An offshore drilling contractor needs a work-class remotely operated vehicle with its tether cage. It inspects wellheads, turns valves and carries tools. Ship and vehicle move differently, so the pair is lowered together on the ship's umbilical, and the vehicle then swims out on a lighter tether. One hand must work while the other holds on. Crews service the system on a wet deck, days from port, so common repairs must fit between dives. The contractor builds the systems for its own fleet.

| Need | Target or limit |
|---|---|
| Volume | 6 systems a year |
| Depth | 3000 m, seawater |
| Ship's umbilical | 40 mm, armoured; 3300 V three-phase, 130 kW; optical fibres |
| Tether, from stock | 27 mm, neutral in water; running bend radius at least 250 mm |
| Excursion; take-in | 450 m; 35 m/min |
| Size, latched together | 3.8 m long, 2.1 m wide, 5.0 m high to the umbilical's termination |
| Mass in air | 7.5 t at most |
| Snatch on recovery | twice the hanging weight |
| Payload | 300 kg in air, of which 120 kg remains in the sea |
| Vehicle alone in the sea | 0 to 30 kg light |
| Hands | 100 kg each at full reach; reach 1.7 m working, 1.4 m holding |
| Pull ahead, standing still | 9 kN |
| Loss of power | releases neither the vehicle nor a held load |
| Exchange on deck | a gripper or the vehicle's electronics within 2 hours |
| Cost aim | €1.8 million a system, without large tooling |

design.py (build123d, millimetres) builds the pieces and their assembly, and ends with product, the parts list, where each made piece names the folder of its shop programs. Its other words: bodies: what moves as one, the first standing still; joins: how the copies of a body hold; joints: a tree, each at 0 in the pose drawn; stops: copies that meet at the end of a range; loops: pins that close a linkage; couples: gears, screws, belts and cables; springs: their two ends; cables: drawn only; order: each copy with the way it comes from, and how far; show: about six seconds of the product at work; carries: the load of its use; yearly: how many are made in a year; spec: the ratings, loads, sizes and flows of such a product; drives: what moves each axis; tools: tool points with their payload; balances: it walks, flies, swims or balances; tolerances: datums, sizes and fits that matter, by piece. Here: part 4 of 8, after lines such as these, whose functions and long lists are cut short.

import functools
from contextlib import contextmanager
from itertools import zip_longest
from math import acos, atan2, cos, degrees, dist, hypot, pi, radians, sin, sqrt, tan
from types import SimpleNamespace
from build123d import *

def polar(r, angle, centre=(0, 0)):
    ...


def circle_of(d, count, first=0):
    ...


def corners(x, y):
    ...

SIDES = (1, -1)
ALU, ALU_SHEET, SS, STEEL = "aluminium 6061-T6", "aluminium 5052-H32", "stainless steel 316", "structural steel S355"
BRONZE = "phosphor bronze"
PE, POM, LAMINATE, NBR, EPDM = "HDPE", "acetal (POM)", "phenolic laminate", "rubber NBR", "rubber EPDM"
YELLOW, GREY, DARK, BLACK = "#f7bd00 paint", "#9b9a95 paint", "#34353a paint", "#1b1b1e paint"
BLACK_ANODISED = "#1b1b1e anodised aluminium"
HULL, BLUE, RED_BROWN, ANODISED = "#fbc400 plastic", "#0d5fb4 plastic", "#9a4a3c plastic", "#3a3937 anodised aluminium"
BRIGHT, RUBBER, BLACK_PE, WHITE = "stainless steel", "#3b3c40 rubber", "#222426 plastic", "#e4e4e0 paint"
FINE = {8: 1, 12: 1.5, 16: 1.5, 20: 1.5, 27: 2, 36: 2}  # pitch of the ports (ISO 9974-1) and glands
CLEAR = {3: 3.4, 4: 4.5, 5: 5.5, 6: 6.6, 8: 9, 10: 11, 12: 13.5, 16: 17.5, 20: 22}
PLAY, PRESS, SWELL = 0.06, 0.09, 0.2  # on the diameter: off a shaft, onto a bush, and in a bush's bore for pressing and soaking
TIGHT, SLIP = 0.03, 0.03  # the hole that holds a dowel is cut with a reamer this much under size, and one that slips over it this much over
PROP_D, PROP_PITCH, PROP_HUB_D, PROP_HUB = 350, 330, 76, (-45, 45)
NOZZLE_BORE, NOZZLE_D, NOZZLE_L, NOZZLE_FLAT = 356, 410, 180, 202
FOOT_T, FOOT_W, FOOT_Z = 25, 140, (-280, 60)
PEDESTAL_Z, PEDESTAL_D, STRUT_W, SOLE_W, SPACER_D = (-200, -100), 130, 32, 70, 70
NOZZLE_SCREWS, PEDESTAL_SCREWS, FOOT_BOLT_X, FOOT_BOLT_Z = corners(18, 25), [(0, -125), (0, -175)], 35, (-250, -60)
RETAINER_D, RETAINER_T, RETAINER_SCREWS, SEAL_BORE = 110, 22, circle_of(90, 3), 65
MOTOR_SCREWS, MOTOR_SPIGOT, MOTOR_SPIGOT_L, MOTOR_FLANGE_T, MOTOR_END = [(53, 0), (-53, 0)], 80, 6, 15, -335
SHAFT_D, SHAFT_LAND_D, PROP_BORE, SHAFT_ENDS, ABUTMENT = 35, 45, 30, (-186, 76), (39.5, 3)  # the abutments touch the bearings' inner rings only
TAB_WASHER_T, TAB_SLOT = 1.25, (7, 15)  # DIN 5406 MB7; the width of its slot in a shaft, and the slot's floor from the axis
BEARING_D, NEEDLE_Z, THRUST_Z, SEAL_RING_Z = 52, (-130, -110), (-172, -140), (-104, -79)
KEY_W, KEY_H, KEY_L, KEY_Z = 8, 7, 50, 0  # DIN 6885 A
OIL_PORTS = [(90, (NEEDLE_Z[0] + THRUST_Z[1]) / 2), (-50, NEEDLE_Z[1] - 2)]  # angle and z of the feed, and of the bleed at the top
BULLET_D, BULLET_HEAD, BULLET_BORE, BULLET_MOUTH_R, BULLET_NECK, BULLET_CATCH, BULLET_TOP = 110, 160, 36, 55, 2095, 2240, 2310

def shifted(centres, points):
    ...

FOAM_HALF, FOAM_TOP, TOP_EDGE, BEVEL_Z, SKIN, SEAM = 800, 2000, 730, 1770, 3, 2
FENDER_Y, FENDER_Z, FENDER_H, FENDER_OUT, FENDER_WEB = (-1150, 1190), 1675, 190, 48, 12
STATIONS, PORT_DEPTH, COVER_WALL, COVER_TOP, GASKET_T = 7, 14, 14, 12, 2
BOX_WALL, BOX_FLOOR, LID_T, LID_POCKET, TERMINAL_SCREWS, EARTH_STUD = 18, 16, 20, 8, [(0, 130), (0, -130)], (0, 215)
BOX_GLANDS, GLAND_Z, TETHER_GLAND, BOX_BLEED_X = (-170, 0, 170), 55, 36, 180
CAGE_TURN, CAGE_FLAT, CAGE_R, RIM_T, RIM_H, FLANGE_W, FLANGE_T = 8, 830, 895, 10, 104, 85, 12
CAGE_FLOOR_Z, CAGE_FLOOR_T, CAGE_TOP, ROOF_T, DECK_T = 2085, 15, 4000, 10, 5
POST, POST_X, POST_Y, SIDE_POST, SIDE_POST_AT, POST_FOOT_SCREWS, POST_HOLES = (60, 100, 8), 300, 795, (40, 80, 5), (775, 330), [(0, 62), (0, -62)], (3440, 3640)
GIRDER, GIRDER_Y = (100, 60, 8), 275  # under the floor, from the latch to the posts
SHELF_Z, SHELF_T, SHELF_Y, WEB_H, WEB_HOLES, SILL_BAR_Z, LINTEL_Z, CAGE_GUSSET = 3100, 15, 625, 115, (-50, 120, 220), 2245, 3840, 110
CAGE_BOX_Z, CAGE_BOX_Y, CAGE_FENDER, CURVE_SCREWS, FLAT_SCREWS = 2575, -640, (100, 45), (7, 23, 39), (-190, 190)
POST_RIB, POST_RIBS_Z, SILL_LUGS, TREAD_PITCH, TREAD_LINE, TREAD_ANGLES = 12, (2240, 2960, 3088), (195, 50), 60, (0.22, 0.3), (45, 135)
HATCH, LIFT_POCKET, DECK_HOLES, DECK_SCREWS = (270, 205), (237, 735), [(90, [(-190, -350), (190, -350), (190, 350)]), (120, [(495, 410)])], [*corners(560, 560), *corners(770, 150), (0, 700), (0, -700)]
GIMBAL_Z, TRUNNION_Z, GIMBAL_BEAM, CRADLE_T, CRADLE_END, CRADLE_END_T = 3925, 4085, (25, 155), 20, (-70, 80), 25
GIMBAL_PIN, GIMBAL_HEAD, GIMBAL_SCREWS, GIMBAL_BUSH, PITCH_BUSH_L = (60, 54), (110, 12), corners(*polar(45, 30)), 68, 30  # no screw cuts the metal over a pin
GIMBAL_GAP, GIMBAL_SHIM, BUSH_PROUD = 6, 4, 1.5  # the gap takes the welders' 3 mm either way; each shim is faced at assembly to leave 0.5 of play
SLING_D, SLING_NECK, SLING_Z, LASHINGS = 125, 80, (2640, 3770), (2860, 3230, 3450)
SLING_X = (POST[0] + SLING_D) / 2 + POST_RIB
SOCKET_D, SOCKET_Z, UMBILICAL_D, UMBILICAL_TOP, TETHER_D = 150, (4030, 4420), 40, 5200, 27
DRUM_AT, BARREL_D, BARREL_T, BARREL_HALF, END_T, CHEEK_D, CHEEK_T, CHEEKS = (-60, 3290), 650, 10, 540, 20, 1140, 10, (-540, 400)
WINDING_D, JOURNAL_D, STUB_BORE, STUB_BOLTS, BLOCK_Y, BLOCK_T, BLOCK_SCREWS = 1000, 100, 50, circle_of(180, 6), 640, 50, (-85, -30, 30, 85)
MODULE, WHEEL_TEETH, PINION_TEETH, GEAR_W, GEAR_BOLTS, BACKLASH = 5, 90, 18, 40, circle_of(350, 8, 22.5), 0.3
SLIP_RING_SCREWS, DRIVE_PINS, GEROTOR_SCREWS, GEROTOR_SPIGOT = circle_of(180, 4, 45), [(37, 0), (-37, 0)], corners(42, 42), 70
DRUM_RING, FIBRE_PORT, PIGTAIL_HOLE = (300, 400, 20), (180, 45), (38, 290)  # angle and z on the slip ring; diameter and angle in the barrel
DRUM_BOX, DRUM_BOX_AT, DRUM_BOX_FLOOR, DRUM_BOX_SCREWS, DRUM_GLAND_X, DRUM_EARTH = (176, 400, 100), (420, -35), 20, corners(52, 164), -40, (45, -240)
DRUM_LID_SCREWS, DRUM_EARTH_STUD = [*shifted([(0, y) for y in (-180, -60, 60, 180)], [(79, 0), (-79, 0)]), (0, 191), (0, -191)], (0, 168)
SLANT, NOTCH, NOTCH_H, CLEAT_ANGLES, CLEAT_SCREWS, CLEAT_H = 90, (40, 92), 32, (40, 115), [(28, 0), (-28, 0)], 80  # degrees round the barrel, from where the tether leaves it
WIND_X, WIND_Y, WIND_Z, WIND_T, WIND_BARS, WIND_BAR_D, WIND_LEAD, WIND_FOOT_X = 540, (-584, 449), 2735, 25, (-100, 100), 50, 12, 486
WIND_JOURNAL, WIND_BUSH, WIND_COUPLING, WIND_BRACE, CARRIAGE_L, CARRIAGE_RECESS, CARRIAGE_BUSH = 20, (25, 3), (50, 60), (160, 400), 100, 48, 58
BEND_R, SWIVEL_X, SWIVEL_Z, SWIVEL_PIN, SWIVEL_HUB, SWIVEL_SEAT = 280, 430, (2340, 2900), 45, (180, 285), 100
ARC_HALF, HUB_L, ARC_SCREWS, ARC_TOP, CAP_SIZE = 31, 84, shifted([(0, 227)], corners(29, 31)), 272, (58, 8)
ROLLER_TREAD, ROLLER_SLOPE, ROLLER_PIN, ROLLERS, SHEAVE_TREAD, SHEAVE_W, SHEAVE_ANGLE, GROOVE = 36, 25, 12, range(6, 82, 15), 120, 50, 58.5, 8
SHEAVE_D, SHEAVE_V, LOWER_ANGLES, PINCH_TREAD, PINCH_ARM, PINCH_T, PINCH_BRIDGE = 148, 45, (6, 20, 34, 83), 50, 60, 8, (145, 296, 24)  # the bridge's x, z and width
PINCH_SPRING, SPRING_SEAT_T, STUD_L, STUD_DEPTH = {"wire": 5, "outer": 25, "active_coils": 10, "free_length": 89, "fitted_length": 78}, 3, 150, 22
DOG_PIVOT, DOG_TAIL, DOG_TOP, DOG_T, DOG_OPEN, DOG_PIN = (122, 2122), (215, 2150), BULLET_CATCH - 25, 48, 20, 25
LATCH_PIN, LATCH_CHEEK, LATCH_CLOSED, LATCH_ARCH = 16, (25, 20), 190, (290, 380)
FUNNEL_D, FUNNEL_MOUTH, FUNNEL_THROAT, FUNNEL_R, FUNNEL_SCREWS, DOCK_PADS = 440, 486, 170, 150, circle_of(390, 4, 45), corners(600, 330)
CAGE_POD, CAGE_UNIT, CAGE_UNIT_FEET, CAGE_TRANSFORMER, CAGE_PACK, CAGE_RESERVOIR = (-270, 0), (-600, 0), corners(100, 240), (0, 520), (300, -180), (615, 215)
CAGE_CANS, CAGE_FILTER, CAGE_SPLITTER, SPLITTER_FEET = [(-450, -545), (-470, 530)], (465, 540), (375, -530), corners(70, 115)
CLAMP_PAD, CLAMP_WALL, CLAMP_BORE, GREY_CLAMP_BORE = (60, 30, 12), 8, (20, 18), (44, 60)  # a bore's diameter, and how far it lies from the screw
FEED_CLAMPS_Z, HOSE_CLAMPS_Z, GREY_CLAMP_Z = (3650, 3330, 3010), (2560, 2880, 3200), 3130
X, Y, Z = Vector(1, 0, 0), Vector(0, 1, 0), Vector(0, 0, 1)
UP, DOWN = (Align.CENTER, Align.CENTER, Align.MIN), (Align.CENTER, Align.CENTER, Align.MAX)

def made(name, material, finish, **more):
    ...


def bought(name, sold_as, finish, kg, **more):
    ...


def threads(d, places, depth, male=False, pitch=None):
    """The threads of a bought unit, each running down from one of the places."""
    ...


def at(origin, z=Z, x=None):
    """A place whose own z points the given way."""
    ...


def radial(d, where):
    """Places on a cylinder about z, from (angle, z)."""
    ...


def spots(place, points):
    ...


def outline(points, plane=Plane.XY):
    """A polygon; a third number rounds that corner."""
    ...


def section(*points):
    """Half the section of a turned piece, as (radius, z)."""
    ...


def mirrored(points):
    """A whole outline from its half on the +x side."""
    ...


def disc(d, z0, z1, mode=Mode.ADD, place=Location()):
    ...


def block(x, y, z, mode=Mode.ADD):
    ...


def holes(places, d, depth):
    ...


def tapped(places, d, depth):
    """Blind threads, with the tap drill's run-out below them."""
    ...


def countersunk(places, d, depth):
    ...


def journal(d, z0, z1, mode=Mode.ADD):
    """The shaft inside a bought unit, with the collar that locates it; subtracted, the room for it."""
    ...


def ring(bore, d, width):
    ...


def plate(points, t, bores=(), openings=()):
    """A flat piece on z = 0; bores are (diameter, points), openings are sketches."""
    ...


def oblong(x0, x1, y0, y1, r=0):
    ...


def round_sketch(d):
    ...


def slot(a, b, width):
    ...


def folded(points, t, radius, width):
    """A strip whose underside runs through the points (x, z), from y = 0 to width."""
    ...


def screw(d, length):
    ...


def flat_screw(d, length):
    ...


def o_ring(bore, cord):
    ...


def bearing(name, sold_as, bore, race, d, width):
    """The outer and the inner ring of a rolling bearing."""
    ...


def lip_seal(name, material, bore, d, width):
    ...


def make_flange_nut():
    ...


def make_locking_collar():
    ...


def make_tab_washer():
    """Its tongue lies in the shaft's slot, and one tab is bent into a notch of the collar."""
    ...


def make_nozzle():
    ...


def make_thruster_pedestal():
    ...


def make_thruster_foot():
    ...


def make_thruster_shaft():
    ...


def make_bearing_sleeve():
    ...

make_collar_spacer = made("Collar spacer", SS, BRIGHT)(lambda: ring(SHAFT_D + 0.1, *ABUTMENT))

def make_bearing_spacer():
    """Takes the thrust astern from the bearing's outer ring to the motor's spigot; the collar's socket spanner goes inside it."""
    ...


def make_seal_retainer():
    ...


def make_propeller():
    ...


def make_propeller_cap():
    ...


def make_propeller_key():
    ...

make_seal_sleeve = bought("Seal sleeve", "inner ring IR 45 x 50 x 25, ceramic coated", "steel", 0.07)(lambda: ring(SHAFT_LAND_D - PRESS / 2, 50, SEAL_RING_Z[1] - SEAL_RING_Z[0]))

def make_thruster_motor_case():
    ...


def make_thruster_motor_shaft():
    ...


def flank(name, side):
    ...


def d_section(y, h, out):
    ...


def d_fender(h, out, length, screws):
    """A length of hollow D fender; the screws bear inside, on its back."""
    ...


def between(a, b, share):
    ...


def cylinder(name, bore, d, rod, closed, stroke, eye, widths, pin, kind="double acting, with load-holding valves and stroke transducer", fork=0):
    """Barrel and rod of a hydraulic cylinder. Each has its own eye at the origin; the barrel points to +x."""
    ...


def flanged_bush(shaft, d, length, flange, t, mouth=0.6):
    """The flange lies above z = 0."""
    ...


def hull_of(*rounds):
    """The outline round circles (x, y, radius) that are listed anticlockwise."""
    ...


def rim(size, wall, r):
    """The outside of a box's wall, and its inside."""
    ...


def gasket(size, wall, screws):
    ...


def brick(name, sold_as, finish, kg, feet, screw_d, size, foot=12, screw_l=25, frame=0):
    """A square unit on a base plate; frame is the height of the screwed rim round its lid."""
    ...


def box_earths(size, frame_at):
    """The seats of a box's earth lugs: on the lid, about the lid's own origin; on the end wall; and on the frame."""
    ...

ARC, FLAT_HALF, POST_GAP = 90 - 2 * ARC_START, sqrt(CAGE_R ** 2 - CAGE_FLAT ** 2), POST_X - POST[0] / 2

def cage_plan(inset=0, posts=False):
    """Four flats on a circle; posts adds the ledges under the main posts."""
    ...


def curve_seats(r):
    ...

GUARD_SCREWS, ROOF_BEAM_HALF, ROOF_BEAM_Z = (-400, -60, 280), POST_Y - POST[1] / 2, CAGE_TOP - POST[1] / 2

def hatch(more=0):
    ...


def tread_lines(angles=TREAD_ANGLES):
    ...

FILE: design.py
def deck_openings():
    ovals = [(s * (350 + 28 * i), 32 * j + 16 * (i % 2)) for s in SIDES for i in range(6) for j in range(-7, 7) if hypot(28 * i / 150, (32 * j + 16 * (i % 2)) / 215) < 1]
    with BuildSketch() as sketch:
        add([hatch(28), *[outline(oblong(x - 80, x + 80, y - 95, y + 95, 10)) for x, y in corners(*LIFT_POCKET)]])
        with Locations((0, 370), (0, -370)), GridLocations(34, 34, 5, 6):
            Rectangle(26, 26)
        for d, where in (*DECK_HOLES, (20, ovals)):
            with Locations(*where):
                Circle(d / 2)
    return sketch.sketch


def deck(tread_angles=()):
    with BuildPart() as p:
        extrude(cage_plan(14), DECK_T)
        countersunk(spots(Pos(0, 0, DECK_T), DECK_SCREWS), 6, DECK_T)
        for angle in tread_angles:
            with Locations(*[at(between((*a, DECK_T), (*b, DECK_T), 0.5), Z, Vector(*b) - Vector(*a)) for a, b in tread_lines([angle])]):
                Box(2 * CAGE_R, *TREAD_LINE, align=DOWN, mode=Mode.SUBTRACT)
        extrude(deck_openings(), DECK_T, mode=Mode.SUBTRACT)
    return p.part


make_deck = made("Deck", ALU_SHEET, "#c9c7c4 paint")(lambda: deck(TREAD_ANGLES))


def cage_fender(half):
    return d_fender(*CAGE_FENDER, 2 * half, [half + x for x in FLAT_SCREWS])


make_side_cage_fender = made("Side cage fender", EPDM, RUBBER)(lambda: cage_fender(FLAT_HALF - 1))
make_end_cage_fender = made("End cage fender", EPDM, RUBBER)(lambda: cage_fender(POST_GAP - 2))

@bought("Curved fender", "pre-curved hollow D fender 100 x 45, EPDM", RUBBER, 2.4, material=EPDM)
def make_curved_fender():
    h, out = CAGE_FENDER
    with BuildPart() as p:
        with BuildSketch(Plane.XZ):
            add(Pos(CAGE_R, 0) * d_section(RIM_H / 2, h, out))
            add(Pos(CAGE_R + FENDER_WEB, RIM_H / 2) * outline(oblong(0, out - 2 * FENDER_WEB, 24 - h / 2, h / 2 - 24)), mode=Mode.SUBTRACT)
        revolve(axis=Axis.Z, revolution_arc=ARC)
        holes(curve_seats(CAGE_R + out + 1), CLEAR[10], out + 2)
        holes(curve_seats(CAGE_R + out + 1), 18, FENDER_WEB + 3)
    return p.part


DOCK_GAP = CAGE_FLOOR_Z - CAGE_FLOOR_T - FOAM_TOP


@made("Funnel", PE, BLACK_PE)
def make_funnel():
    """A bell mouth of a full quarter turn: it leads the bullet in, and the tether runs over it when the vehicle is off to one side."""
    h, neck = FUNNEL_R + 2, GIRDER[1] + 5
    with BuildPart() as p:
        revolve(section((FUNNEL_THROAT / 2, 0, 1.5), (FUNNEL_D / 2, 0), (FUNNEL_D / 2, neck), (FUNNEL_MOUTH / 2, neck + 30), (FUNNEL_MOUTH / 2, h, 7), (FUNNEL_THROAT / 2, h, FUNNEL_R)), Axis.Z)
        tapped(spots(Rot(180, 0, 0), FUNNEL_SCREWS), 12, 48)
    return p.part


@bought("Docking pad", "two-stage rubber buffer 156 x 100 on a stud M12: soft skirt 0.35 kN at 25 mm of travel, solid core 6 kN at 30 mm", RUBBER, 1.3, material="rubber NR", threads=threads(12, [Location()], CAGE_FLOOR_T, male=True))
def make_docking_pad():
    """The dogs shut at 20 mm, where the four skirts push back with 1.1 kN against the drum's 3.2."""
    with BuildPart() as p:
        revolve(section((0, -CAGE_FLOOR_T), (6, -CAGE_FLOOR_T), (6, 0), (66, 0), (78, 20), (78, DOCK_GAP - 20), (66, DOCK_GAP), (62, DOCK_GAP), (74, DOCK_GAP - 21), (74, 21), (66, 8), (55, 8), (55, DOCK_GAP), (0, DOCK_GAP)), Axis.Z)
    return p.part


# ---- Gimbal

CRADLE_HALF, CRADLE_Y = SOCKET_D / 2 + GIMBAL_GAP, HATCH[1] - GIMBAL_GAP


@made("Cradle cheek", STEEL, YELLOW)
def make_cradle_cheek():
    (low, top), trunnion = CRADLE_END, (0, TRUNNION_Z - GIMBAL_Z)
    return plate(mirrored([(95, -15, 30), (160, low, 10), (CRADLE_Y, low, 8), (CRADLE_Y, top, 15), (55, trunnion[1] + 62, 55)]), CRADLE_T,
                 [(GIMBAL_PIN[0], [trunnion]), (10, shifted([trunnion], GIMBAL_SCREWS)), (36, [(-110, 55), (110, 55)])])


make_cradle_end = made("Cradle end", STEEL, YELLOW)(lambda: plate(oblong(-CRADLE_HALF, CRADLE_HALF, *CRADLE_END), CRADLE_END_T, [(GIMBAL_BUSH, [(0, 0)])]))
make_roll_bush = made("Roll bush", LAMINATE, "#8a6a3a plastic")(lambda: flanged_bush(GIMBAL_PIN[0], GIMBAL_BUSH, 24.5, 90, BUSH_PROUD))
make_pitch_bush = made("Pitch bush", LAMINATE, "#8a6a3a plastic")(lambda: ring(GIMBAL_PIN[0] + SWELL, GIMBAL_BUSH + PRESS, PITCH_BUSH_L + BUSH_PROUD))
make_gimbal_shim = made("Gimbal shim", LAMINATE, "#8a6a3a plastic")(lambda: ring(GIMBAL_PIN[0] + 0.5, 90, GIMBAL_SHIM))


@made("Gimbal pin", SS, BRIGHT)
def make_gimbal_pin():
    """A trunnion, whose bolted flange takes its bending."""
    r, length, (d, t) = (GIMBAL_PIN[0] - PLAY) / 2, GIMBAL_PIN[1], GIMBAL_HEAD
    with BuildPart() as p:
        revolve(section((0, -length), (r - 1, -length), (r, 1 - length), (r, 0), (d / 2, 0), (d / 2, t), (0, t)), Axis.Z)
        holes(spots(Pos(0, 0, t), GIMBAL_SCREWS), CLEAR[10], t)
    return p.part


def socket_blank():
    (z0, z1), r, bore = SOCKET_Z, SOCKET_D / 2, UMBILICAL_D / 2 + 1
    with BuildPart() as p:
        revolve(section((40, 0), (r - 5, 0), (r, 5), (r, 270), (r - 12, 270), (r - 12, 305), (r, 305), (r, z1 - z0 - 35), (36, z1 - z0), (bore, z1 - z0), (bore, 130)), Axis.Z)
    return p.part


def trunnion_seats(depth=0):
    return [at((s * (SOCKET_D / 2 - depth), 0, TRUNNION_Z - SOCKET_Z[0]), X * s) for s in SIDES]


@made("Socket", SS, "#77706e stainless steel")
def make_socket():
    with BuildPart() as p:
        add(socket_blank())
        holes(trunnion_seats(), GIMBAL_BUSH, PITCH_BUSH_L)
    return p.part


@bought("Umbilical", "armoured umbilical 40 mm, 23 cores of 4 mm2 and 12 fibres, with its resin cone", "#3a3b3e paint", 7)
def make_umbilical():
    with BuildPart() as p:
        revolve(section((0, 0), (40, 0), (UMBILICAL_D / 2 + 1, 130), (UMBILICAL_D / 2, 130), (UMBILICAL_D / 2, UMBILICAL_TOP - SOCKET_Z[0]), (0, UMBILICAL_TOP - SOCKET_Z[0])), Axis.Z)
    return p.part


# ---- Drum

DRUM_BOX_SEAT, TAIL_Z = Pos(*DRUM_BOX_AT, CHEEKS[1] + CHEEK_T), CHEEKS[1] + CHEEK_T + GLAND_Z
DRUM_GLANDS = [at((DRUM_GLAND_X, s * DRUM_BOX[1] / 2, GLAND_Z), Y * s) for s in SIDES]
DRUM_BOX_BLEED = at((DRUM_EARTH[0], DRUM_BOX[1] / 2, GLAND_Z), Y)
LOOP_AT = (DRUM_BOX_AT[0] + DRUM_GLAND_X - BEND_R, DRUM_BOX_AT[1] + DRUM_BOX[1] / 2 + 55)
LEAVES_BARREL = degrees(atan2(LOOP_AT[1], LOOP_AT[0]) + acos(((BARREL_D + TETHER_D) / 2 - BEND_R) / hypot(*LOOP_AT)))
CLEAT_SEATS = [Pos(*polar(BEND_R, a, LOOP_AT), CHEEKS[1] + CHEEK_T) * Rot(0, 0, a) for a in CLEAT_ANGLES]


@made("Drum barrel", STEEL, BLACK)
def make_drum_barrel():
    with BuildPart() as p:
        revolve(section(*oblong(BARREL_D / 2 - BARREL_T, BARREL_D / 2, 0, 2 * BARREL_HALF)), Axis.Z, 359.8)
        holes(radial(BARREL_D + 2, [(PIGTAIL_HOLE[1], BARREL_HALF + TAIL_Z)]), PIGTAIL_HOLE[0], 2 * BARREL_T)
    return p.part


def drum_cheek(bores=(), openings=(), first=0):
    return plate(round_sketch(CHEEK_D), CHEEK_T, [(BARREL_D + 0.4, [(0, 0)]), (30, circle_of(CHEEK_D - 70, 12, first)), *bores], openings)


@made("Aft drum cheek", STEEL, BLACK)
def make_aft_drum_cheek():
    with BuildSketch() as notch:
        Circle(BARREL_D / 2 + NOTCH_H)
        add(outline([(0, 0), *[polar(CHEEK_D, LEAVES_BARREL + a) for a in NOTCH]]), mode=Mode.INTERSECT)
        fillet([vertices().sort_by_distance((*polar(BARREL_D / 2 + NOTCH_H, LEAVES_BARREL + a), 0))[0] for a in NOTCH], 15)
    cleats = [tuple(place.position)[:2] for seat in CLEAT_SEATS for place in spots(seat, CLEAT_SCREWS)]
    return drum_cheek([(10, shifted([DRUM_BOX_AT], DRUM_BOX_SCREWS) + cleats), (6, shifted([DRUM_BOX_AT], [DRUM_EARTH]))], [notch.sketch], 15)


make_drum_cheek = made("Drum cheek", STEEL, BLACK)(lambda: drum_cheek())
make_drum_end = made("Drum end", STEEL, BLACK)(lambda: plate(round_sketch(BARREL_D), END_T, [(16, STUB_BOLTS), (12, GEAR_BOLTS), (JOURNAL_D + 0.4, [(0, 0)]), (90, circle_of(530, 4, 45))]))
STUB_Z = BARREL_HALF + END_T
make_drum_ring = made("Drum ring", STEEL, BLACK)(lambda: plate(round_sketch(DRUM_RING[1]), DRUM_RING[2], [(DRUM_RING[0], [(0, 0)]), (CLEAR[12], GEAR_BOLTS)]))


@bought("Cable cleat", "cable cleat for 27 mm cable, stainless, with rubber liner", BRIGHT, 0.9)
def make_cable_cleat():
    """Holds the tether's inner end on the after cheek."""
    with BuildPart() as p:
        extrude(outline(oblong(-40, 40, 0, CLEAT_H, 4), Plane.XZ), 15, both=True)
        holes([at((0, 15, GLAND_Z), Y)], TETHER_D, 30)
        holes(spots(Pos(0, 0, CLEAT_H), CLEAT_SCREWS), CLEAR[10], CLEAT_H)
    return p.part


@bought("Grommet", "split rubber grommet for a 38 mm hole in a 10 mm wall, bore 22", "black rubber", 0.04, material=NBR)
def make_grommet():
    r = PIGTAIL_HOLE[0] / 2
    with BuildPart() as p:
        revolve(section((11, -8), (14, -BARREL_T - 4.5), (r + 3, -BARREL_T - 4.5), (r + 3, -BARREL_T - 1.5), (r, -BARREL_T - 1.5), (r, 0), (r + 3, 0), (r + 3, 3), (14, 3), (11, -3)), Axis.Z)
    return p.part


@made("Drum box", ALU, "#2a2022 anodised aluminium")
def make_drum_box():
    """The tether's cores and fibres are joined to the slip ring's pigtail here, in oil that comes through the pigtail's hose."""
    outer, inner = rim(DRUM_BOX, BOX_WALL, 11)
    with BuildPart() as p:
        extrude(outer, DRUM_BOX[2])
        extrude(Pos(0, 0, DRUM_BOX_FLOOR) * inner, DRUM_BOX[2], mode=Mode.SUBTRACT)
        holes(spots(Pos(0, 0, DRUM_BOX_FLOOR), DRUM_BOX_SCREWS), CLEAR[10], DRUM_BOX_FLOOR)
        tapped(spots(Pos(0, 0, DRUM_BOX_FLOOR), [*TERMINAL_SCREWS, DRUM_EARTH_STUD]), 6, 10)
        tapped(spots(Pos(0, 0, DRUM_BOX[2]), DRUM_LID_SCREWS), 6, 16)
        for seat, d in zip([*DRUM_GLANDS, DRUM_BOX_BLEED], (TETHER_GLAND, 20, 8)):
            holes([seat], d, BOX_WALL)
        tapped(box_earths(DRUM_BOX, DRUM_EARTH)[1:2], 6, 10)
    return p.part


@made("Drum box lid", ALU, "#2a2022 anodised aluminium")
def make_drum_box_lid():
    with BuildPart() as p:
        add(plate(rim(DRUM_BOX, BOX_WALL, 11)[0], LID_T, [(CLEAR[6], DRUM_LID_SCREWS)]))
        tapped(box_earths(DRUM_BOX, DRUM_EARTH)[:1], 6, 10)
    return p.part


make_drum_box_gasket = made("Drum box gasket", NBR, "black rubber")(lambda: gasket(DRUM_BOX, BOX_WALL, DRUM_LID_SCREWS))


@made("Stub shaft", SS, BRIGHT)
def make_stub_shaft():
    r, shoulder, end = (JOURNAL_D - 2 * PLAY) / 2, BLOCK_Y - 6.5 - STUB_Z, BLOCK_Y + BLOCK_T + 4 - STUB_Z
    with BuildPart() as p:
        revolve(section((STUB_BORE / 2, -8), (JOURNAL_D / 2 - 1, -8), (JOURNAL_D / 2, -7), (JOURNAL_D / 2, 0), (108, 0), (108, 25), (65, 25), (65, shoulder), (r, shoulder), (r, end - 2), (r - 1, end), (STUB_BORE / 2, end)), Axis.Z)
        holes(spots(Pos(0, 0, 25), STUB_BOLTS), CLEAR[16], 25)
        holes(spots(Pos(0, 0, end), DRIVE_PINS), 10, 16)
    return p.part


make_drum_bush = made("Drum bush", LAMINATE, "#8a6a3a plastic")(lambda: flanged_bush(JOURNAL_D + 0.1, 116, BLOCK_T - 1, 138, 6))


@made("Pillow block", ALU, BLACK_ANODISED)
def make_pillow_block():
    foot = SHELF_Z - DRUM_AT[1]
    with BuildPart() as p:
        add(plate(mirrored([(110, foot), (110, 110, 100)]), BLOCK_T, [(116, [(0, 0)]), (8, SLIP_RING_SCREWS)]))
        tapped([at((x, foot, BLOCK_T / 2), -Y) for x in BLOCK_SCREWS], 16, 34)
    return p.part


def gear_outline(teeth):
    """Involute teeth, 20 degrees, with a tooth on +x."""
    pitch, base = MODULE * teeth / 2, MODULE * teeth / 2 * cos(radians(20))
    root, tip = pitch - 1.25 * MODULE, pitch + MODULE

    def half_angle(r):
        lean = acos(min(1, base / r))
        return degrees((pi * MODULE / 2 - BACKLASH) / (2 * pitch) + tan(radians(20)) - radians(20) - tan(lean) + lean)

    def flank(r, side):
        return polar(r, side * (180 / teeth - half_angle(r)))

    low = max(root, base)
    with BuildSketch() as gap:
        with BuildLine():
            for s in SIDES:
                ThreePointArc(*[flank(r, s) for r in (low, (low + tip) / 2, tip)])
                if low > root:
                    Line(flank(low, s), flank(root, s))
            RadiusArc(flank(root, 1), flank(root, -1), root)
            Polyline(flank(tip, 1), (tip + MODULE, 0), flank(tip, -1))
        make_face()
        fillet(vertices().filter_by(lambda v: hypot(v.X, v.Y) < root + 0.01), MODULE * (0.3 + 3.2 / teeth))
    with BuildSketch() as sketch:
        add(round_sketch(2 * tip), rotation=180 / teeth)
        with PolarLocations(0, teeth, 180 / teeth):
            add(gap.sketch, mode=Mode.SUBTRACT)
    return sketch.sketch


def gear_blank(teeth, bore, width):
    return ring(bore, MODULE * (teeth + 2), width)


@made("Drum gear", SS, BRIGHT)
def make_drum_gear():
    with BuildPart() as p:
        extrude(gear_outline(WHEEL_TEETH), GEAR_W)
        disc(DRUM_RING[0], 0, GEAR_W, Mode.SUBTRACT)
        holes(spots(Pos(0, 0, GEAR_W), GEAR_BOLTS), CLEAR[12], GEAR_W)
    return p.part


def keyed_bore(z0, z1):
    disc(PROP_BORE, z0, z1, Mode.SUBTRACT)
    block((0, PROP_BORE / 2 + 3.3), (-KEY_W / 2, KEY_W / 2), (z0, z1), Mode.SUBTRACT)


@made("Pinion", BRONZE, "bronze")
def make_pinion():
    with BuildPart() as p:
        extrude(gear_outline(PINION_TEETH), KEY_L)
        keyed_bore(0, KEY_L)
    return p.part


GEROTOR_SHOULDER = 26


def gerotor_motor(name, rating, kg, length):
    """Case and shaft; the flange's face is at z = 0."""
    sold_as, end = f"hydraulic gerotor wheel motor {rating} at 150 bar, with spring-applied brake on a shuttle valve, counterbalance and cross-port relief valves, high-pressure shaft seal and absolute multi-turn encoder", GEROTOR_SHOULDER + KEY_L - 0.5

    def case():
        with BuildPart() as p:
            extrude(outline(oblong(-54, 54, -54, 54, 10)), -14)
            disc(96, -length, 0)
            disc(GEROTOR_SPIGOT - PLAY, 0, 12)
            block((-30, 30), (0, 58), (5 - length, 65 - length))
            holes(spots(Location(), GEROTOR_SCREWS), CLEAR[8], 14)
            journal(40, -80, 12, Mode.SUBTRACT)
        return p.part

    def shaft():
        with BuildPart() as p:
            journal(40, -80, GEROTOR_SHOULDER)
            disc(PROP_BORE - 0.03, 0, end)
            block((0, PROP_BORE / 2 + 3), (0.02 - KEY_W / 2, KEY_W / 2 - 0.02), (GEROTOR_SHOULDER, end))  # its key
            holes([Pos(0, 0, end)], 10, 20)
        return p.part

    parts = bought(f"{name} case", sold_as, BLACK, kg)(case), bought(f"{name} shaft", sold_as, "steel", 1.3, threads=threads(10, [Pos(0, 0, end)], 20))(shaft)
    parts[0].back = -length
    return parts


DRUM_MOTOR = gerotor_motor("Gerotor", "160 cc, 330 N m", 8, 150)
SMALL_MOTOR = gerotor_motor("Small gerotor", "50 cc, 100 N m", 5.5, 115)
make_end_washer = made("End washer", SS, BRIGHT)(lambda: ring(CLEAR[10], 48, 5))
MOTOR_BLOCK_Y, MOTOR_BLOCK_T = BLOCK_Y - 5, 50


@made("Motor block", ALU, BLACK_ANODISED)
def make_motor_block():
    foot = SHELF_Z - DRUM_AT[1]
    with BuildPart() as p:
        add(plate(mirrored([(58, foot), (58, 60, 12)]), MOTOR_BLOCK_T, [(GEROTOR_SPIGOT, [(0, 0)])]))
        extrude(outline(oblong(-60, 60, -70, 62), Plane.XY.offset(MOTOR_BLOCK_T)), -30, mode=Mode.SUBTRACT)
        holes(spots(Pos(0, 0, 20), GEROTOR_SCREWS), 8, 20)
        tapped([at((x, foot, MOTOR_BLOCK_T / 2), -Y) for x in (-35, 35)], 16, 34)
    return p.part


@bought("Tether", "tether cable 27 mm, 550 m, neutrally buoyant: aramid rope braid over 3.3 kV cores and fibres", "#f2c200 rubber", 322, material="rubber")
def make_tether():
    turns = int((CHEEKS[1] - CHEEKS[0] - CHEEK_T) / TETHER_D)
    pitch, r = (CHEEKS[1] - CHEEKS[0] - CHEEK_T) / turns, WINDING_D / 2
    wraps = [(r - low, (k + share) * pitch) for k in range(turns) for low, share in ((4, 0), (0, 0.25), (0, 0.75))]
    with BuildPart() as p:
        revolve(section((BARREL_D / 2, 0), *wraps, (r - 4, turns * pitch), (BARREL_D / 2, turns * pitch)), Axis.Z)
    return p.part


@made("Slip ring housing", SS, "#77706e stainless steel")
def make_slip_ring_housing():
    with BuildPart() as p:
        revolve(section((56, 0), (104, 0), (104, 10), (74, 10), (74, 80), (56, 80)), Axis.Z)
        holes(spots(Pos(0, 0, 10), SLIP_RING_SCREWS), CLEAR[8], 10)
        tapped(spots(Pos(0, 0, 80), circle_of(130, 4)), 6, 14)
        holes(radial(148, [FIBRE_PORT]), 22, 22)
    return p.part


SLIP_RING = "oil-filled slip ring, 3.3 kV 40 A, with fibre rotary joint, and a 2 m pigtail in oil hose on its rotor"
FIBRE_SEAT = radial(110, [FIBRE_PORT])[0]


@bought("Slip ring stator", SLIP_RING, RED_BROWN, 4.5, threads=threads(16, [FIBRE_SEAT], PORT_DEPTH, pitch=FINE[16]))
def make_slip_ring_stator():
    with BuildPart() as p:
        revolve(section((0, 20), (55.9, 20), (55.9, 80), (74, 80), (74, 90), (57, 90), (57, 140, 6), (0, 140)), Axis.Z)
        holes(spots(Pos(0, 0, 90), circle_of(130, 4)), CLEAR[6], 10)
        disc(22, 0, 2, Mode.SUBTRACT, FIBRE_SEAT)
        holes([FIBRE_SEAT], 16, PORT_DEPTH)
        with Locations(Rot(180, 0, 0)):
            journal(60, -110, -20, Mode.SUBTRACT)
    return p.part


@bought("Slip ring rotor", SLIP_RING, "steel", 2)
def make_slip_ring_rotor():
    with BuildPart() as p:
        with Locations(Rot(180, 0, 0)):
            journal(60, -110, -10)
        disc(96, 5, 15)
        disc(32, -30, 5)  # the pigtail's moulded gland, in the stub shaft's bore
        for x, y in DRIVE_PINS:
            disc(9.8, -8, 5, place=Pos(x, y))
    return p.part


DRUM_GUARD = [(POST_X + POST[0] / 2, CAGE_TOP - 20), (POST_X + POST[0] / 2, 3810), (500, 3570), (530, 3450)]


@made("Drum guard", ALU_SHEET, "#141416 paint")
def make_drum_guard():
    with BuildPart() as p:
        add(folded(DRUM_GUARD, 3, 6, CHEEKS[1] - CHEEKS[0]))
        holes([at((DRUM_GUARD[0][0] + 3, y - CHEEKS[0], ROOF_BEAM_Z), X) for y in GUARD_SCREWS], CLEAR[8], 3)
    return p.part


# ---- Level wind and exit sheave

def wind_stand(foot, bores):
    """foot: the outer edge from the floor up, as (x, height)."""
    floor, top = CAGE_FLOOR_Z - WIND_Z, WIND_BARS[1] + 45
    return plate([(WIND_FOOT_X, floor), *[(x, floor + h) for x, h in foot], (WIND_X + 54, -200, 80), (WIND_X + 54, top, 40), (WIND_FOOT_X, top, 40)], WIND_T,
                 [(WIND_BAR_D + 0.3, [(WIND_X, z) for z in WIND_BARS]), *bores])


@made("Fore wind stand", STEEL, BLACK)
def make_fore_wind_stand():
    """It stands on the floor and on the rim's flange."""
    ledge = RIM_H + FLANGE_T
    return wind_stand([(530, 0), (530, ledge), (640, ledge)], [(WIND_BUSH[0], [(WIND_X, 0)])])


make_aft_wind_stand = made("Aft wind stand", STEEL, BLACK)(lambda: wind_stand([(640, 0)], [(GEROTOR_SPIGOT + 0.3, [(WIND_X, 0)]), (8, shifted([(WIND_X, 0)], GEROTOR_SCREWS))]))
make_wind_brace = made("Wind brace", STEEL, BLACK)(lambda: plate([(0, 0), (WIND_BRACE[0], 0), (WIND_BRACE[0], 15), (12, WIND_BRACE[1]), (0, WIND_BRACE[1])], 12))
make_wind_bush = made("Wind bush", LAMINATE, "#8a6a3a plastic")(lambda: flanged_bush(WIND_JOURNAL, WIND_BUSH[0], 20, 36, WIND_BUSH[1]))
make_carriage_bush = made("Carriage bush", LAMINATE, "#8a6a3a plastic")(lambda: flanged_bush(WIND_BAR_D, CARRIAGE_BUSH, 35, 66, 3))
make_end_cap = made("End cap", SS, BRIGHT)(lambda: ring(CLEAR[12], *CAP_SIZE))
WIND_L, COUPLING_END = WIND_Y[1] - WIND_Y[0], GEROTOR_SHOULDER + WIND_COUPLING[1]
WIND_RANGE = [WIND_Y[0] + CARRIAGE_L / 2 + 18, WIND_Y[1] + WIND_T - COUPLING_END + CARRIAGE_RECESS - CARRIAGE_L / 2]


@made("Guide bar", SS, BRIGHT)
def make_guide_bar():
    length = WIND_L + 2 * WIND_T
    with BuildPart() as p:
        disc(WIND_BAR_D, 0, length)
        tapped([Pos(0, 0, length), at((0, 0, 0), -Z)], 12, 26)
    return p.part


LEAD_SCREW, NUT_SCREWS = "lead screw Tr30 x 12 (two starts), stainless, with flanged polymer nut", [(0, 33), (0, -33)]


@bought("Lead screw", LEAD_SCREW, BRIGHT, 5)
def make_lead_screw():
    """From the motor's face on; its hollow end takes the motor's keyed shaft."""
    with BuildPart() as p:
        disc(WIND_COUPLING[0], GEROTOR_SHOULDER, COUPLING_END)
        disc(30, COUPLING_END, WIND_L + WIND_T - WIND_BUSH[1] - 0.5)
        disc(WIND_JOURNAL, WIND_L, WIND_L + 2 * WIND_T - 4)
        keyed_bore(GEROTOR_SHOULDER, GEROTOR_SHOULDER + KEY_L)
    return p.part


@bought("Lead nut", LEAD_SCREW, "#c8b98a plastic", 0.2)
def make_lead_nut():
    with BuildPart() as p:
        disc(44.8, -50, 0)
        extrude(slot(*NUT_SCREWS, 24), 10)
        disc(54, 0, 10)
        disc(30.1, -50, 10, Mode.SUBTRACT)
        holes(spots(Pos(0, 0, 10), NUT_SCREWS), CLEAR[8], 10)
    return p.part


SHELF_TOP = SWIVEL_Z[1] - SWIVEL_HUB[1] - WIND_Z


@made("Carriage", ALU, ANODISED)
def make_carriage():
    """Its z runs along the bars; the upper arc stands on its shelf."""
    tip, low, (x0, x1), top = SWIVEL_X - 40, SHELF_TOP - SWIVEL_SEAT, (WIND_X - 44, WIND_X + 40), WIND_BARS[1] + 40
    with BuildPart() as p:
        add(plate([(tip, low, 4), (SWIVEL_X + 40, low, 11), (x0, SHELF_TOP - 42, 11), (x1, SHELF_TOP - 42, 20), (x1, top, 20), (x0, top, 20), (x0, SHELF_TOP, 10.5), (tip, SHELF_TOP, 4)], CARRIAGE_L,
                  [(CARRIAGE_BUSH, [(WIND_X, z) for z in WIND_BARS]), (45, [(WIND_X, 0)])]))
        disc(WIND_COUPLING[0] + 2, 0, CARRIAGE_RECESS, Mode.SUBTRACT, Pos(WIND_X, 0))
        tapped(spots(Pos(WIND_X, 0, CARRIAGE_L), NUT_SCREWS), 8, 22)
        holes([at((SWIVEL_X, SHELF_TOP, CARRIAGE_L / 2), Y)], SWIVEL_PIN, SWIVEL_SEAT)
    return p.part


SWIVEL_L = SWIVEL_SEAT + SWIVEL_HUB[1] - SWIVEL_HUB[0]


@made("Swivel pin", SS, BRIGHT)
def make_swivel_pin():
    """Tight in its seat, under the head; the hub turns on the rest."""
    seat, r = (SWIVEL_PIN + 0.05) / 2, (SWIVEL_PIN - 0.4) / 2
    with BuildPart() as p:
        revolve(section((0, -SWIVEL_L), (r - 1, -SWIVEL_L), (r, 1 - SWIVEL_L), (r, -SWIVEL_SEAT), (seat, 2 - SWIVEL_SEAT), (seat, 0), (27, 0), (27, 6), (0, 6)), Axis.Z)
        tapped([at((0, 0, -SWIVEL_L), -Z)], 12, 26)
    return p.part


@made("Swivel hub", POM, BLACK_PE)
def make_swivel_hub():
    with BuildPart() as p:
        block((-HUB_L / 2, HUB_L / 2), (-ARC_HALF, ARC_HALF), (SWIVEL_HUB[0] + 0.2, SWIVEL_HUB[1] - 0.2))
        disc(SWIVEL_PIN, *SWIVEL_HUB, Mode.SUBTRACT)
        holes([at((x, ARC_HALF, z), Y) for x, z in ARC_SCREWS], CLEAR[8], 2 * ARC_HALF)
    return p.part


make_swivel_plate = made("Swivel plate", STEEL, YELLOW)(lambda: plate(oblong(-sum(LATCH_CHEEK) - 8, sum(LATCH_CHEEK) + 8, -45, 45, 10), LATCH_CHEEK[1], [(SWIVEL_PIN, [(0, 0)])]))


def on_arc(angle, tread):
    """The centre of a wheel inside the bend that touches the tether, from where the tether leaves the upright; a negative tread lies outside."""
    return polar(BEND_R - (tread + TETHER_D * (1 if tread > 0 else -1)) / 2, 180 - angle, (BEND_R, 0))


SHEAVE_AT, PINCH_AT = on_arc(SHEAVE_ANGLE, SHEAVE_TREAD), on_arc(SHEAVE_ANGLE, -PINCH_TREAD)
PINCH_PIVOT, PINCH_HALF, SPRING_Y = polar(PINCH_ARM, 270 - SHEAVE_ANGLE, PINCH_AT), ARC_HALF - 0.5 - PINCH_T, ARC_HALF + 10
UPPER_ROLLERS = [on_arc(angle, ROLLER_TREAD) for angle in ROLLERS]
LOWER_ROLLERS = [on_arc(angle, ROLLER_TREAD) for angle in LOWER_ANGLES]


def arc_plate(t, rollers, bosses=(), bores=()):
    with BuildSketch() as shape:
        add(outline([(-20, 0, 10), (BEND_R - 12, 0), (BEND_R - 12, ARC_TOP, 20), (-HUB_L / 2, ARC_TOP, 8), (-HUB_L / 2, SWIVEL_HUB[0] - 30, 40)]))
        with Locations((BEND_R, 0)):
            Circle(BEND_R - 52, mode=Mode.SUBTRACT)
        for centre, r in bosses:
            with Locations(centre):
                Circle(r)
    return plate(shape.sketch, t, [(ROLLER_PIN - TIGHT, rollers), (CLEAR[8], ARC_SCREWS), *bores])


make_upper_arc_plate = made("Upper arc plate", ALU, BLACK_ANODISED)(lambda: arc_plate(10, UPPER_ROLLERS))


STUD_SEAT = at((PINCH_BRIDGE[0], ARC_TOP, SPRING_Y - ARC_HALF), Y)


@made("Lower arc plate", ALU, BLACK_ANODISED, threads=threads(8, [STUD_SEAT], STUD_DEPTH + 2))
def make_lower_arc_plate():
    with BuildPart() as p:
        add(arc_plate(20, [*LOWER_ROLLERS, PINCH_PIVOT], [(SHEAVE_AT, 72)], [(GEROTOR_SPIGOT + 0.3, [SHEAVE_AT]), (8, shifted([SHEAVE_AT], GEROTOR_SCREWS))]))
        tapped([STUD_SEAT], 8, STUD_DEPTH + 2)
    return p.part


@made("Pinch lever", SS, BRIGHT)
def make_pinch_lever():
    (x, z), nose, top = PINCH_PIVOT, PINCH_BRIDGE[0] + PINCH_BRIDGE[2] / 2, PINCH_BRIDGE[1]
    return plate([(x - 15, z - 26, 10), (nose, top - 15, 5), (nose, top), (x + 38, top, 20), (x - 15, z + 12, 10)], PINCH_T, [(ROLLER_PIN + 0.1, [PINCH_PIVOT]), (ROLLER_PIN - TIGHT, [PINCH_AT])])


@made("Pinch bridge", SS, BRIGHT)
def make_pinch_bridge():
    ends = [(0, s * SPRING_Y) for s in SIDES]
    return plate(slot(*ends, PINCH_BRIDGE[2]), PINCH_T, [(14, ends)])


@made("Pinch roller", LAMINATE, "#8a6a3a plastic")
def make_pinch_roller():
    return ring(ROLLER_PIN + SWELL, PINCH_TREAD, 2 * PINCH_HALF - 1)


@made("Pinch spring", "stainless steel 304", BRIGHT)
def make_pinch_spring():
    return ring(PINCH_SPRING["outer"] - 2 * PINCH_SPRING["wire"], PINCH_SPRING["outer"], PINCH_SPRING["fitted_length"])


@made("Spring seat", SS, BRIGHT)
def make_spring_seat():
    bore, r, spigot = 4.2, PINCH_SPRING["outer"] / 2 - 0.5, PINCH_SPRING["outer"] / 2 - PINCH_SPRING["wire"] - 0.3
    with BuildPart() as p:
        revolve(section((bore, -6), (spigot - 0.5, -6), (spigot, -5), (spigot, 0), (r, 0), (r, SPRING_SEAT_T), (bore, SPRING_SEAT_T)), Axis.Z)
    return p.part


def sheave_blank():
    """The tether wedges between the flanks of its V, clear of the floor."""
    bore, rim, middle, flank = PROP_BORE / 2, SHEAVE_D / 2, SHEAVE_W / 2, radians(SHEAVE_V / 2)
    apex, floor = (SHEAVE_TREAD + TETHER_D - TETHER_D / sin(flank)) / 2, SHEAVE_TREAD / 2 - 3
    vee = [(r, middle + s * (r - apex) * tan(flank)) for r, s in ((rim, -1), (floor, -1), (floor, 1), (rim, 1))]
    with BuildPart() as p:
        revolve(section((bore, 0), (rim, 0), vee[0], (*vee[1], 6), (*vee[2], 6), vee[3], (rim, SHEAVE_W), (bore, SHEAVE_W)), Axis.Z)
    return p.part


@made("Exit sheave", ALU, YELLOW)
def make_exit_sheave():
    with BuildPart() as p:
        add(sheave_blank())
        keyed_bore(0, SHEAVE_W)
    return p.part


@made("Guide roller", POM, BLACK_PE)
def make_guide_roller():
    """A V-roller, which centres the tether and bears it on both flanks."""
    bore, rim, middle, slope = (ROLLER_PIN + SWELL) / 2, ROLLER_TREAD / 2 + GROOVE, ARC_HALF - 0.5, radians(ROLLER_SLOPE)
    root = (ROLLER_TREAD + TETHER_D - TETHER_D / cos(slope)) / 2
    half = (rim - root) / tan(slope)
    with BuildPart() as p:
        revolve(section((bore, 0), (rim, 0), (rim, middle - half), (root, middle, 5), (rim, middle + half), (rim, 2 * middle), (bore, 2 * middle)), Axis.Z)
    return p.part


# ---- Latch

LATCH_ANCHOR = (DOG_TAIL[0], DOG_TAIL[1] + LATCH_CLOSED)
LATCH_CYLINDER = cylinder("Latch cylinder", 20, 32, 12, LATCH_CLOSED, 40, 36, (DOG_T, 30), LATCH_PIN, "single acting with two ports on its one chamber, spring retracted, with end switches", fork=14.4)
BRIDGE_Z = (SWIVEL_Z[0] + SWIVEL_HUB[1] + LATCH_CHEEK[1], SWIVEL_Z[0] + SWIVEL_HUB[1] + SWIVEL_SEAT - LATCH_CHEEK[1])


@made("Latch cheek", STEEL, YELLOW)
def make_latch_cheek():
    """An arch: the dogs turn between its feet, and the lower arc hangs from its bridge."""
    (inner, outer), ledge, toe = LATCH_ARCH, LATCH_ANCHOR[1] + 35, BULLET_HEAD / 2 + 10
    shape = mirrored([(inner, BRIDGE_Z[0], 50), (inner, ledge, 20), (185, ledge, 20), (160, 2230, 30), (toe, 2170, 20), (toe, CAGE_FLOOR_Z), (outer, CAGE_FLOOR_Z), (outer, BRIDGE_Z[1], 120)])
    return plate(shape, LATCH_CHEEK[1], [(DOG_PIN - TIGHT, mirrored([DOG_PIVOT])), (LATCH_PIN - TIGHT, mirrored([LATCH_ANCHOR])), (22, mirrored([DOG_TAIL]))])


@made("Latch dog", SS, BRIGHT)
def make_latch_dog():
    """About its pivot: a strut, whose hollow nose the load presses against the bullet's neck."""
    axis, top, (x, y) = -DOG_PIVOT[0], DOG_TOP - DOG_PIVOT[1], (DOG_TAIL[0] - DOG_PIVOT[0], DOG_TAIL[1] - DOG_PIVOT[1])
    nose = axis + BULLET_D / 2 - 4
    with BuildPart() as p:
        extrude(outline([(nose, top), (nose, top - 20), (-18, -28, 25), (24, -28, 25), (x + 17, y - 18, 17), (x + 17, y + 17, 16), (25, y + 17, 30), (nose + 40, top, 10)]), DOG_T)
        holes([at((axis, top, DOG_T / 2), Y)], BULLET_D + 0.1, 40)
        for z in (0, DOG_T / 2 + 7):
            block((x - 40, x + 20), (-30, top), (z, z + DOG_T / 2 - 7), Mode.SUBTRACT)
        holes([Pos(0, 0, DOG_T)], DOG_PIN + 0.25, DOG_T)
        holes([Pos(x, y, DOG_T)], LATCH_PIN - TIGHT, DOG_T)
    return p.part


# ---- Units in the cage

make_cage_power_unit = brick("Cage power unit", "hydraulic power unit 8.5 kW, 3300 V, 30 L/min at 150 bar, pressure compensated, oil filled", DARK, 150, CAGE_UNIT_FEET, 12, (250, 430, 420))
make_splitter_box = brick("Splitter box", "oil-filled junction box with a clear diaphragm lid, 12 connectors", "#17343e paint", 14, SPLITTER_FEET, 10, (200, 200, 253), frame=12)
POST_SEATS = [Pos(0, z - sum(POST_HOLES) / 2) * Rot(180, 0, 0) for z in POST_HOLES]


# Clamps hold the 3.3 kV feed along the starboard roof beam and fore post, and the drum motor's hoses up the after port post, clear of all that moves
FEED_CLAMPS = [at((-POST_X, CLAMP_BORE[1], CAGE_TOP - POST[1]), -Z, -Y), at((-POST_X - POST[0] / 2, -450, ROOF_BEAM_Z), -X, -Z), *[at((-POST_X, -ROOF_BEAM_HALF, z), Y, -X) for z in FEED_CLAMPS_Z]]
HOSE_CLAMPS = [at((POST_X, ROOF_BEAM_HALF, z), -Y, X) for z in HOSE_CLAMPS_Z]
GREY_CLAMP = at((POST_X, -ROOF_BEAM_HALF, GREY_CLAMP_Z), Y, X)
make_clamp_pad = made("Clamp pad", STEEL, YELLOW)(lambda: plate(oblong(-CLAMP_PAD[0] / 2, CLAMP_PAD[0] / 2, -CLAMP_PAD[1] / 2, CLAMP_PAD[1] / 2, 4), CLAMP_PAD[2], [(8, [(0, 0)])]))

def line_clamp(sides, bore=CLAMP_BORE):
    (d, x), half = bore, CLAMP_PAD[1] / 2
    height = d + 2 * CLAMP_WALL
    with BuildPart() as p:
        block((-x - height / 2 if -1 in sides else -half, x + height / 2), (-half, half), (0, height))
        holes([at((s * x, half, height / 2), Y) for s in sides], d, 2 * half)
        holes([Pos(0, 0, height)], CLEAR[8], height)
    return p.part


make_hose_clamp = bought("Hose clamp", "one-bolt cleat for 44 mm hose, polypropylene, with stainless cover plate", BLACK_PE, 0.15)(lambda: line_clamp([1], GREY_CLAMP_BORE))
make_feed_clamp = bought("Feed clamp", "one-bolt cleat for 20 mm cable, polypropylene, with stainless cover plate", BLACK_PE, 0.06)(lambda: line_clamp([1]))
make_twin_clamp = bought("Twin clamp", "twin pipe clamp DIN 3015-3 for 2 x 20 mm, polypropylene, with stainless cover plate", BLACK_PE, 0.08)(lambda: line_clamp(SIDES))


@bought("Cage camera", "tether camera with lamp in a housing, 24 V 40 W", WHITE, 9, threads=threads(8, POST_SEATS, 16))
def make_cage_camera():
    with BuildPart() as p:
        extrude(outline(oblong(-40, 300, -135, 135, 15)), 130)
        holes([Pos(170, 0, 0) * Rot(180, 0, 0)], 110, 6)
        holes(POST_SEATS, 8, 16)
    return p.part


@bought("Drum camera", "subsea camera on a bracket, 3000 m, 24 V 5 W", BLACK, 1.2, threads=threads(8, [Rot(180, 0, 0)], 16))
def make_drum_camera():
    with BuildPart() as p:
        block((-25, 25), (-20, 20), (0, 90))
        disc(75, -50, 90, place=at((0, 0, 110), X))
        holes([Rot(180, 0, 0)], 8, 16)
    return p.part


@bought("Cage beacon", "acoustic positioning transponder with battery, 3000 m, in its clamp", "#8d4a3c plastic", 3.5, threads=threads(8, POST_SEATS, 16))
def make_cage_beacon():
    upright_at = at((60, 0, 62), Y)
    with BuildPart() as p:
        disc(80, -165, 95, place=upright_at)
        disc(92, 95, 160, place=upright_at)
        for seat in POST_SEATS:
            block((-15, 75), (seat.position.Y - 14, seat.position.Y + 14), (0, 40))
        holes(POST_SEATS, 8, 16)
    return p.part


@bought("Recovery sling", "polyester round sling 10 t, bundled and lashed", "#9c4a36 rubber", 11, material="fabric")
def make_recovery_sling():
    with BuildPart() as p:
        necks = [(r, z + dz - SLING_Z[0]) for z in LASHINGS for r, dz in ((SLING_D / 2, -75), (SLING_NECK / 2, -8), (SLING_NECK / 2, 18), (SLING_D / 2, 85))]
        length = SLING_Z[1] - SLING_Z[0]
        revolve(section((0, 0), (30, 0), (45, 30), *necks, (SLING_D / 2, length - 80), (45, length - 15), (0, length)), Axis.Z)
    return p.part


@bought("Lashing", "cable tie band 10 x 600, nylon", "black plastic", 0.01, material="PA6", flexible=True)
def make_lashing():
    """About the sling and the post beside it."""
    r, x = 1.5 * POST[2], SLING_X
    rounds = [(0, 0, SLING_NECK / 2), *[(x + sx * (POST[0] / 2 - r), sy * (POST[1] / 2 - r), r) for sx, sy in ((-1, -1), (1, -1), (1, 1), (-1, 1))]]
    return plate(hull_of(*[(x, y, r + 1.5) for x, y, r in rounds]), 10, openings=[hull_of(*rounds)])


# ---- The plan of assembly: each copy's place, body, joins and step

places, bodies, joins, order = {}, {"vehicle": []}, [], []
joints, loops, couples, drives, stops, springs, tools, cables = [], [], [], [], [], [], [], []
now = {"frame": Location(), "body": "vehicle", "steps": order}


@contextmanager
def within(place=Location(), body=None):
    """What follows is placed in this frame, on this body."""
    before = dict(now)
    now.update(frame=now["frame"] * place, body=body or now["body"])
    yield
    now.update(before)


def point(p=(0, 0, 0)):
    return [round(v, 4) for v in (now["frame"] * Pos(*p)).position]


def heading(v):
    return [round(c, 6) for c in (now["frame"] * Pos(*v)).position - now["frame"].position]


def local(v):
    """A way of the product's frame, in the present one."""
    return (now["frame"].inverse() * Pos(*(now["frame"].position + v))).position


def step(names, way):
    """way: the side that it comes from, several moves from its place outward, or how it is formed in place."""
    how = {"in_place": way} if isinstance(way, str) else {"path": [heading(v) for v in way]} if isinstance(way, list) else {"from": heading(way.normalized()), "travel": round(way.length) if way.length > 1.5 else 60}
    now["steps"].append({"put": names, **how})


@contextmanager
def bench(name, way):
    """What follows is built aside, and then put in as one."""
    outer, now["steps"] = now["steps"], []
    yield
    outer.append({"group": name, "steps": now["steps"]})
    now["steps"] = outer
    step(["@" + name], way)


def copy(make, place=Location(), body=None):
    places.setdefault(make.piece, []).append(now["frame"] * place)
    name = f"{make.piece}-{len(places[make.piece])}"
    bodies.setdefault(body or now["body"], []).append(name)
    return name


def fit(make, place=Location(), way=Z, body=None, **joined):
    """Puts one copy in; weld=, press= and the like name what it is joined to."""
    name = copy(make, place, body)
    step([name], way * (make.length + 15) if getattr(make, "length", 0) and isinstance(way, Vector) and way.length < 1.5 else way)
    for kind, others in joined.items():
        joins.extend([name, other, kind] for other in ([others] if isinstance(others, str) else others))
    return name


def fit_unit(parts, place, way, moving, fixed=None):
    """Puts in the fixed and the moving part of a bought unit."""
    names = [copy(parts[0], place, fixed), copy(parts[1], place, moving)]
    step(names, way)
    return names


def axis_of(place):
    return (place * Pos(0, 0, 1)).position - place.position


def fasten(make, seats, body=None, then=()):
    """Screws or nuts, each along its own axis; then: the further moves that lead out of a tight place."""
    return [fit(make, seat, [axis_of(seat) * (make.length + 15), *then] if then else axis_of(seat), body) for seat in seats]


def joint(name, on, moves, p, axis, kind="hinge", **more):
    joints.append({"name": name, "type": kind, "on": on, "moves": moves, "at": point(p), "axis": heading(axis), **more})


def drive(name, by, rated, peak, speed, **more):
    drives.append({"joint": name, "by": by, "rated": rated, "peak": peak, "speed": speed, **more})


ports = {}


def port(name, p, way, body=None):
    """Where a hose or cable ends, and the way that it leaves."""
    ports[name] = [body or now["body"], point(p), heading(way)]


def locked_collar(z):
    """A tab washer under the face at z."""
    fit(make_tab_washer, Pos(0, 0, z - TAB_WASHER_T), -Z)
    fit(make_locking_collar, Pos(0, 0, z - TAB_WASHER_T - 8), -Z)


def thruster(name, way):
    """Built on the bench and brought to the frame from the given way."""
    rotor, foot = name + " rotor", at((0, -NOZZLE_FLAT, 0), -Y)
    with bench(name, way):
        pedestal = fit(make_thruster_pedestal)
        thrust = fit_unit(bearing("Thrust bearing", "combined needle and two-way thrust bearing 35 x 52 x 32", SHAFT_D, 40, BEARING_D, 32), Pos(0, 0, THRUST_Z[0]), -Z, rotor)
        fit(make_bearing_spacer, Pos(0, 0, THRUST_Z[0]), -Z)
        fit(make_bearing_sleeve, Pos(0, 0, THRUST_Z[1]), body=rotor)
        needle = fit_unit(bearing("Needle bearing", "needle bearing 40 x 52 x 20 on inner ring 35 x 40 x 20", SHAFT_D, 40, BEARING_D, 20), Pos(0, 0, NEEDLE_Z[0]), Z, rotor)
        with within(body=rotor):
            shaft = fit(make_thruster_shaft, press=[thrust[1], needle[1]])
            fit(make_seal_sleeve, Pos(0, 0, SEAL_RING_Z[0]), press=shaft)
            fit(make_collar_spacer, Pos(0, 0, THRUST_Z[0] - ABUTMENT[1]), -Z)
            locked_collar(THRUST_Z[0] - ABUTMENT[1])
        joins.extend([outer, pedestal, "press"] for outer in (thrust[0], needle[0]))
        with within(Pos(0, 0, PEDESTAL_Z[1])):
            with bench(name + " seals", Z):
                retainer = fit(make_seal_retainer)
                fit(o_ring(60, 3), Pos(0, 0, -4.5), -Z)
                fit(lip_seal("Oil seal", NBR, 50, SEAL_BORE, 8), at((0, 0, 12), -Z), press=retainer)
                fit(lip_seal("Sea seal", "PTFE", 50, SEAL_BORE, 8), Pos(0, 0, 12), press=retainer)
            fasten(screw(5, 20), spots(Pos(0, 0, 10), RETAINER_SCREWS))
        fit(o_ring(82, 3), Pos(0, 0, PEDESTAL_Z[0] - 1.2), -Z)
        motor = fit_unit((make_thruster_motor_case, make_thruster_motor_shaft), Location(), -Z, rotor)
        fasten(screw(12, 35), spots(at((0, 0, PEDESTAL_Z[0] - MOTOR_FLANGE_T), -Z), MOTOR_SCREWS))
        with within(body=rotor):
            fit(make_propeller_key, at((PROP_BORE / 2 - 4, 0, KEY_Z), X, Z), X)
            fit(make_propeller)
            fit(make_flange_nut, Pos(0, 0, PROP_HUB[1]))
            fit(make_propeller_cap, Pos(0, 0, PROP_HUB[1]))
            fit(screw(6, 20), Pos(0, 0, SHAFT_ENDS[1] + 10))
        oil_filled(name, *radial(PEDESTAL_D, OIL_PORTS))
        fit(make_thruster_foot, foot, -Y)
        fasten(flat_screw(12, 45), spots(foot * Pos(0, 0, FOOT_T), PEDESTAL_SCREWS))
        fit(make_nozzle)
        fasten(flat_screw(8, 40), spots(foot * Pos(0, 0, FOOT_T), NOZZLE_SCREWS))
    joint(name, "vehicle", rotor, (0, 0, 0), Z)
    drive(name, motor, 170, 184, 7800)
    for line, x in zip("AB", (-16, 16)):
        port(f"{name} motor {line}", (x, 54, MOTOR_END + 31), Y)
    port(f"{name} motor drain", (0, -15, MOTOR_END), -Z)
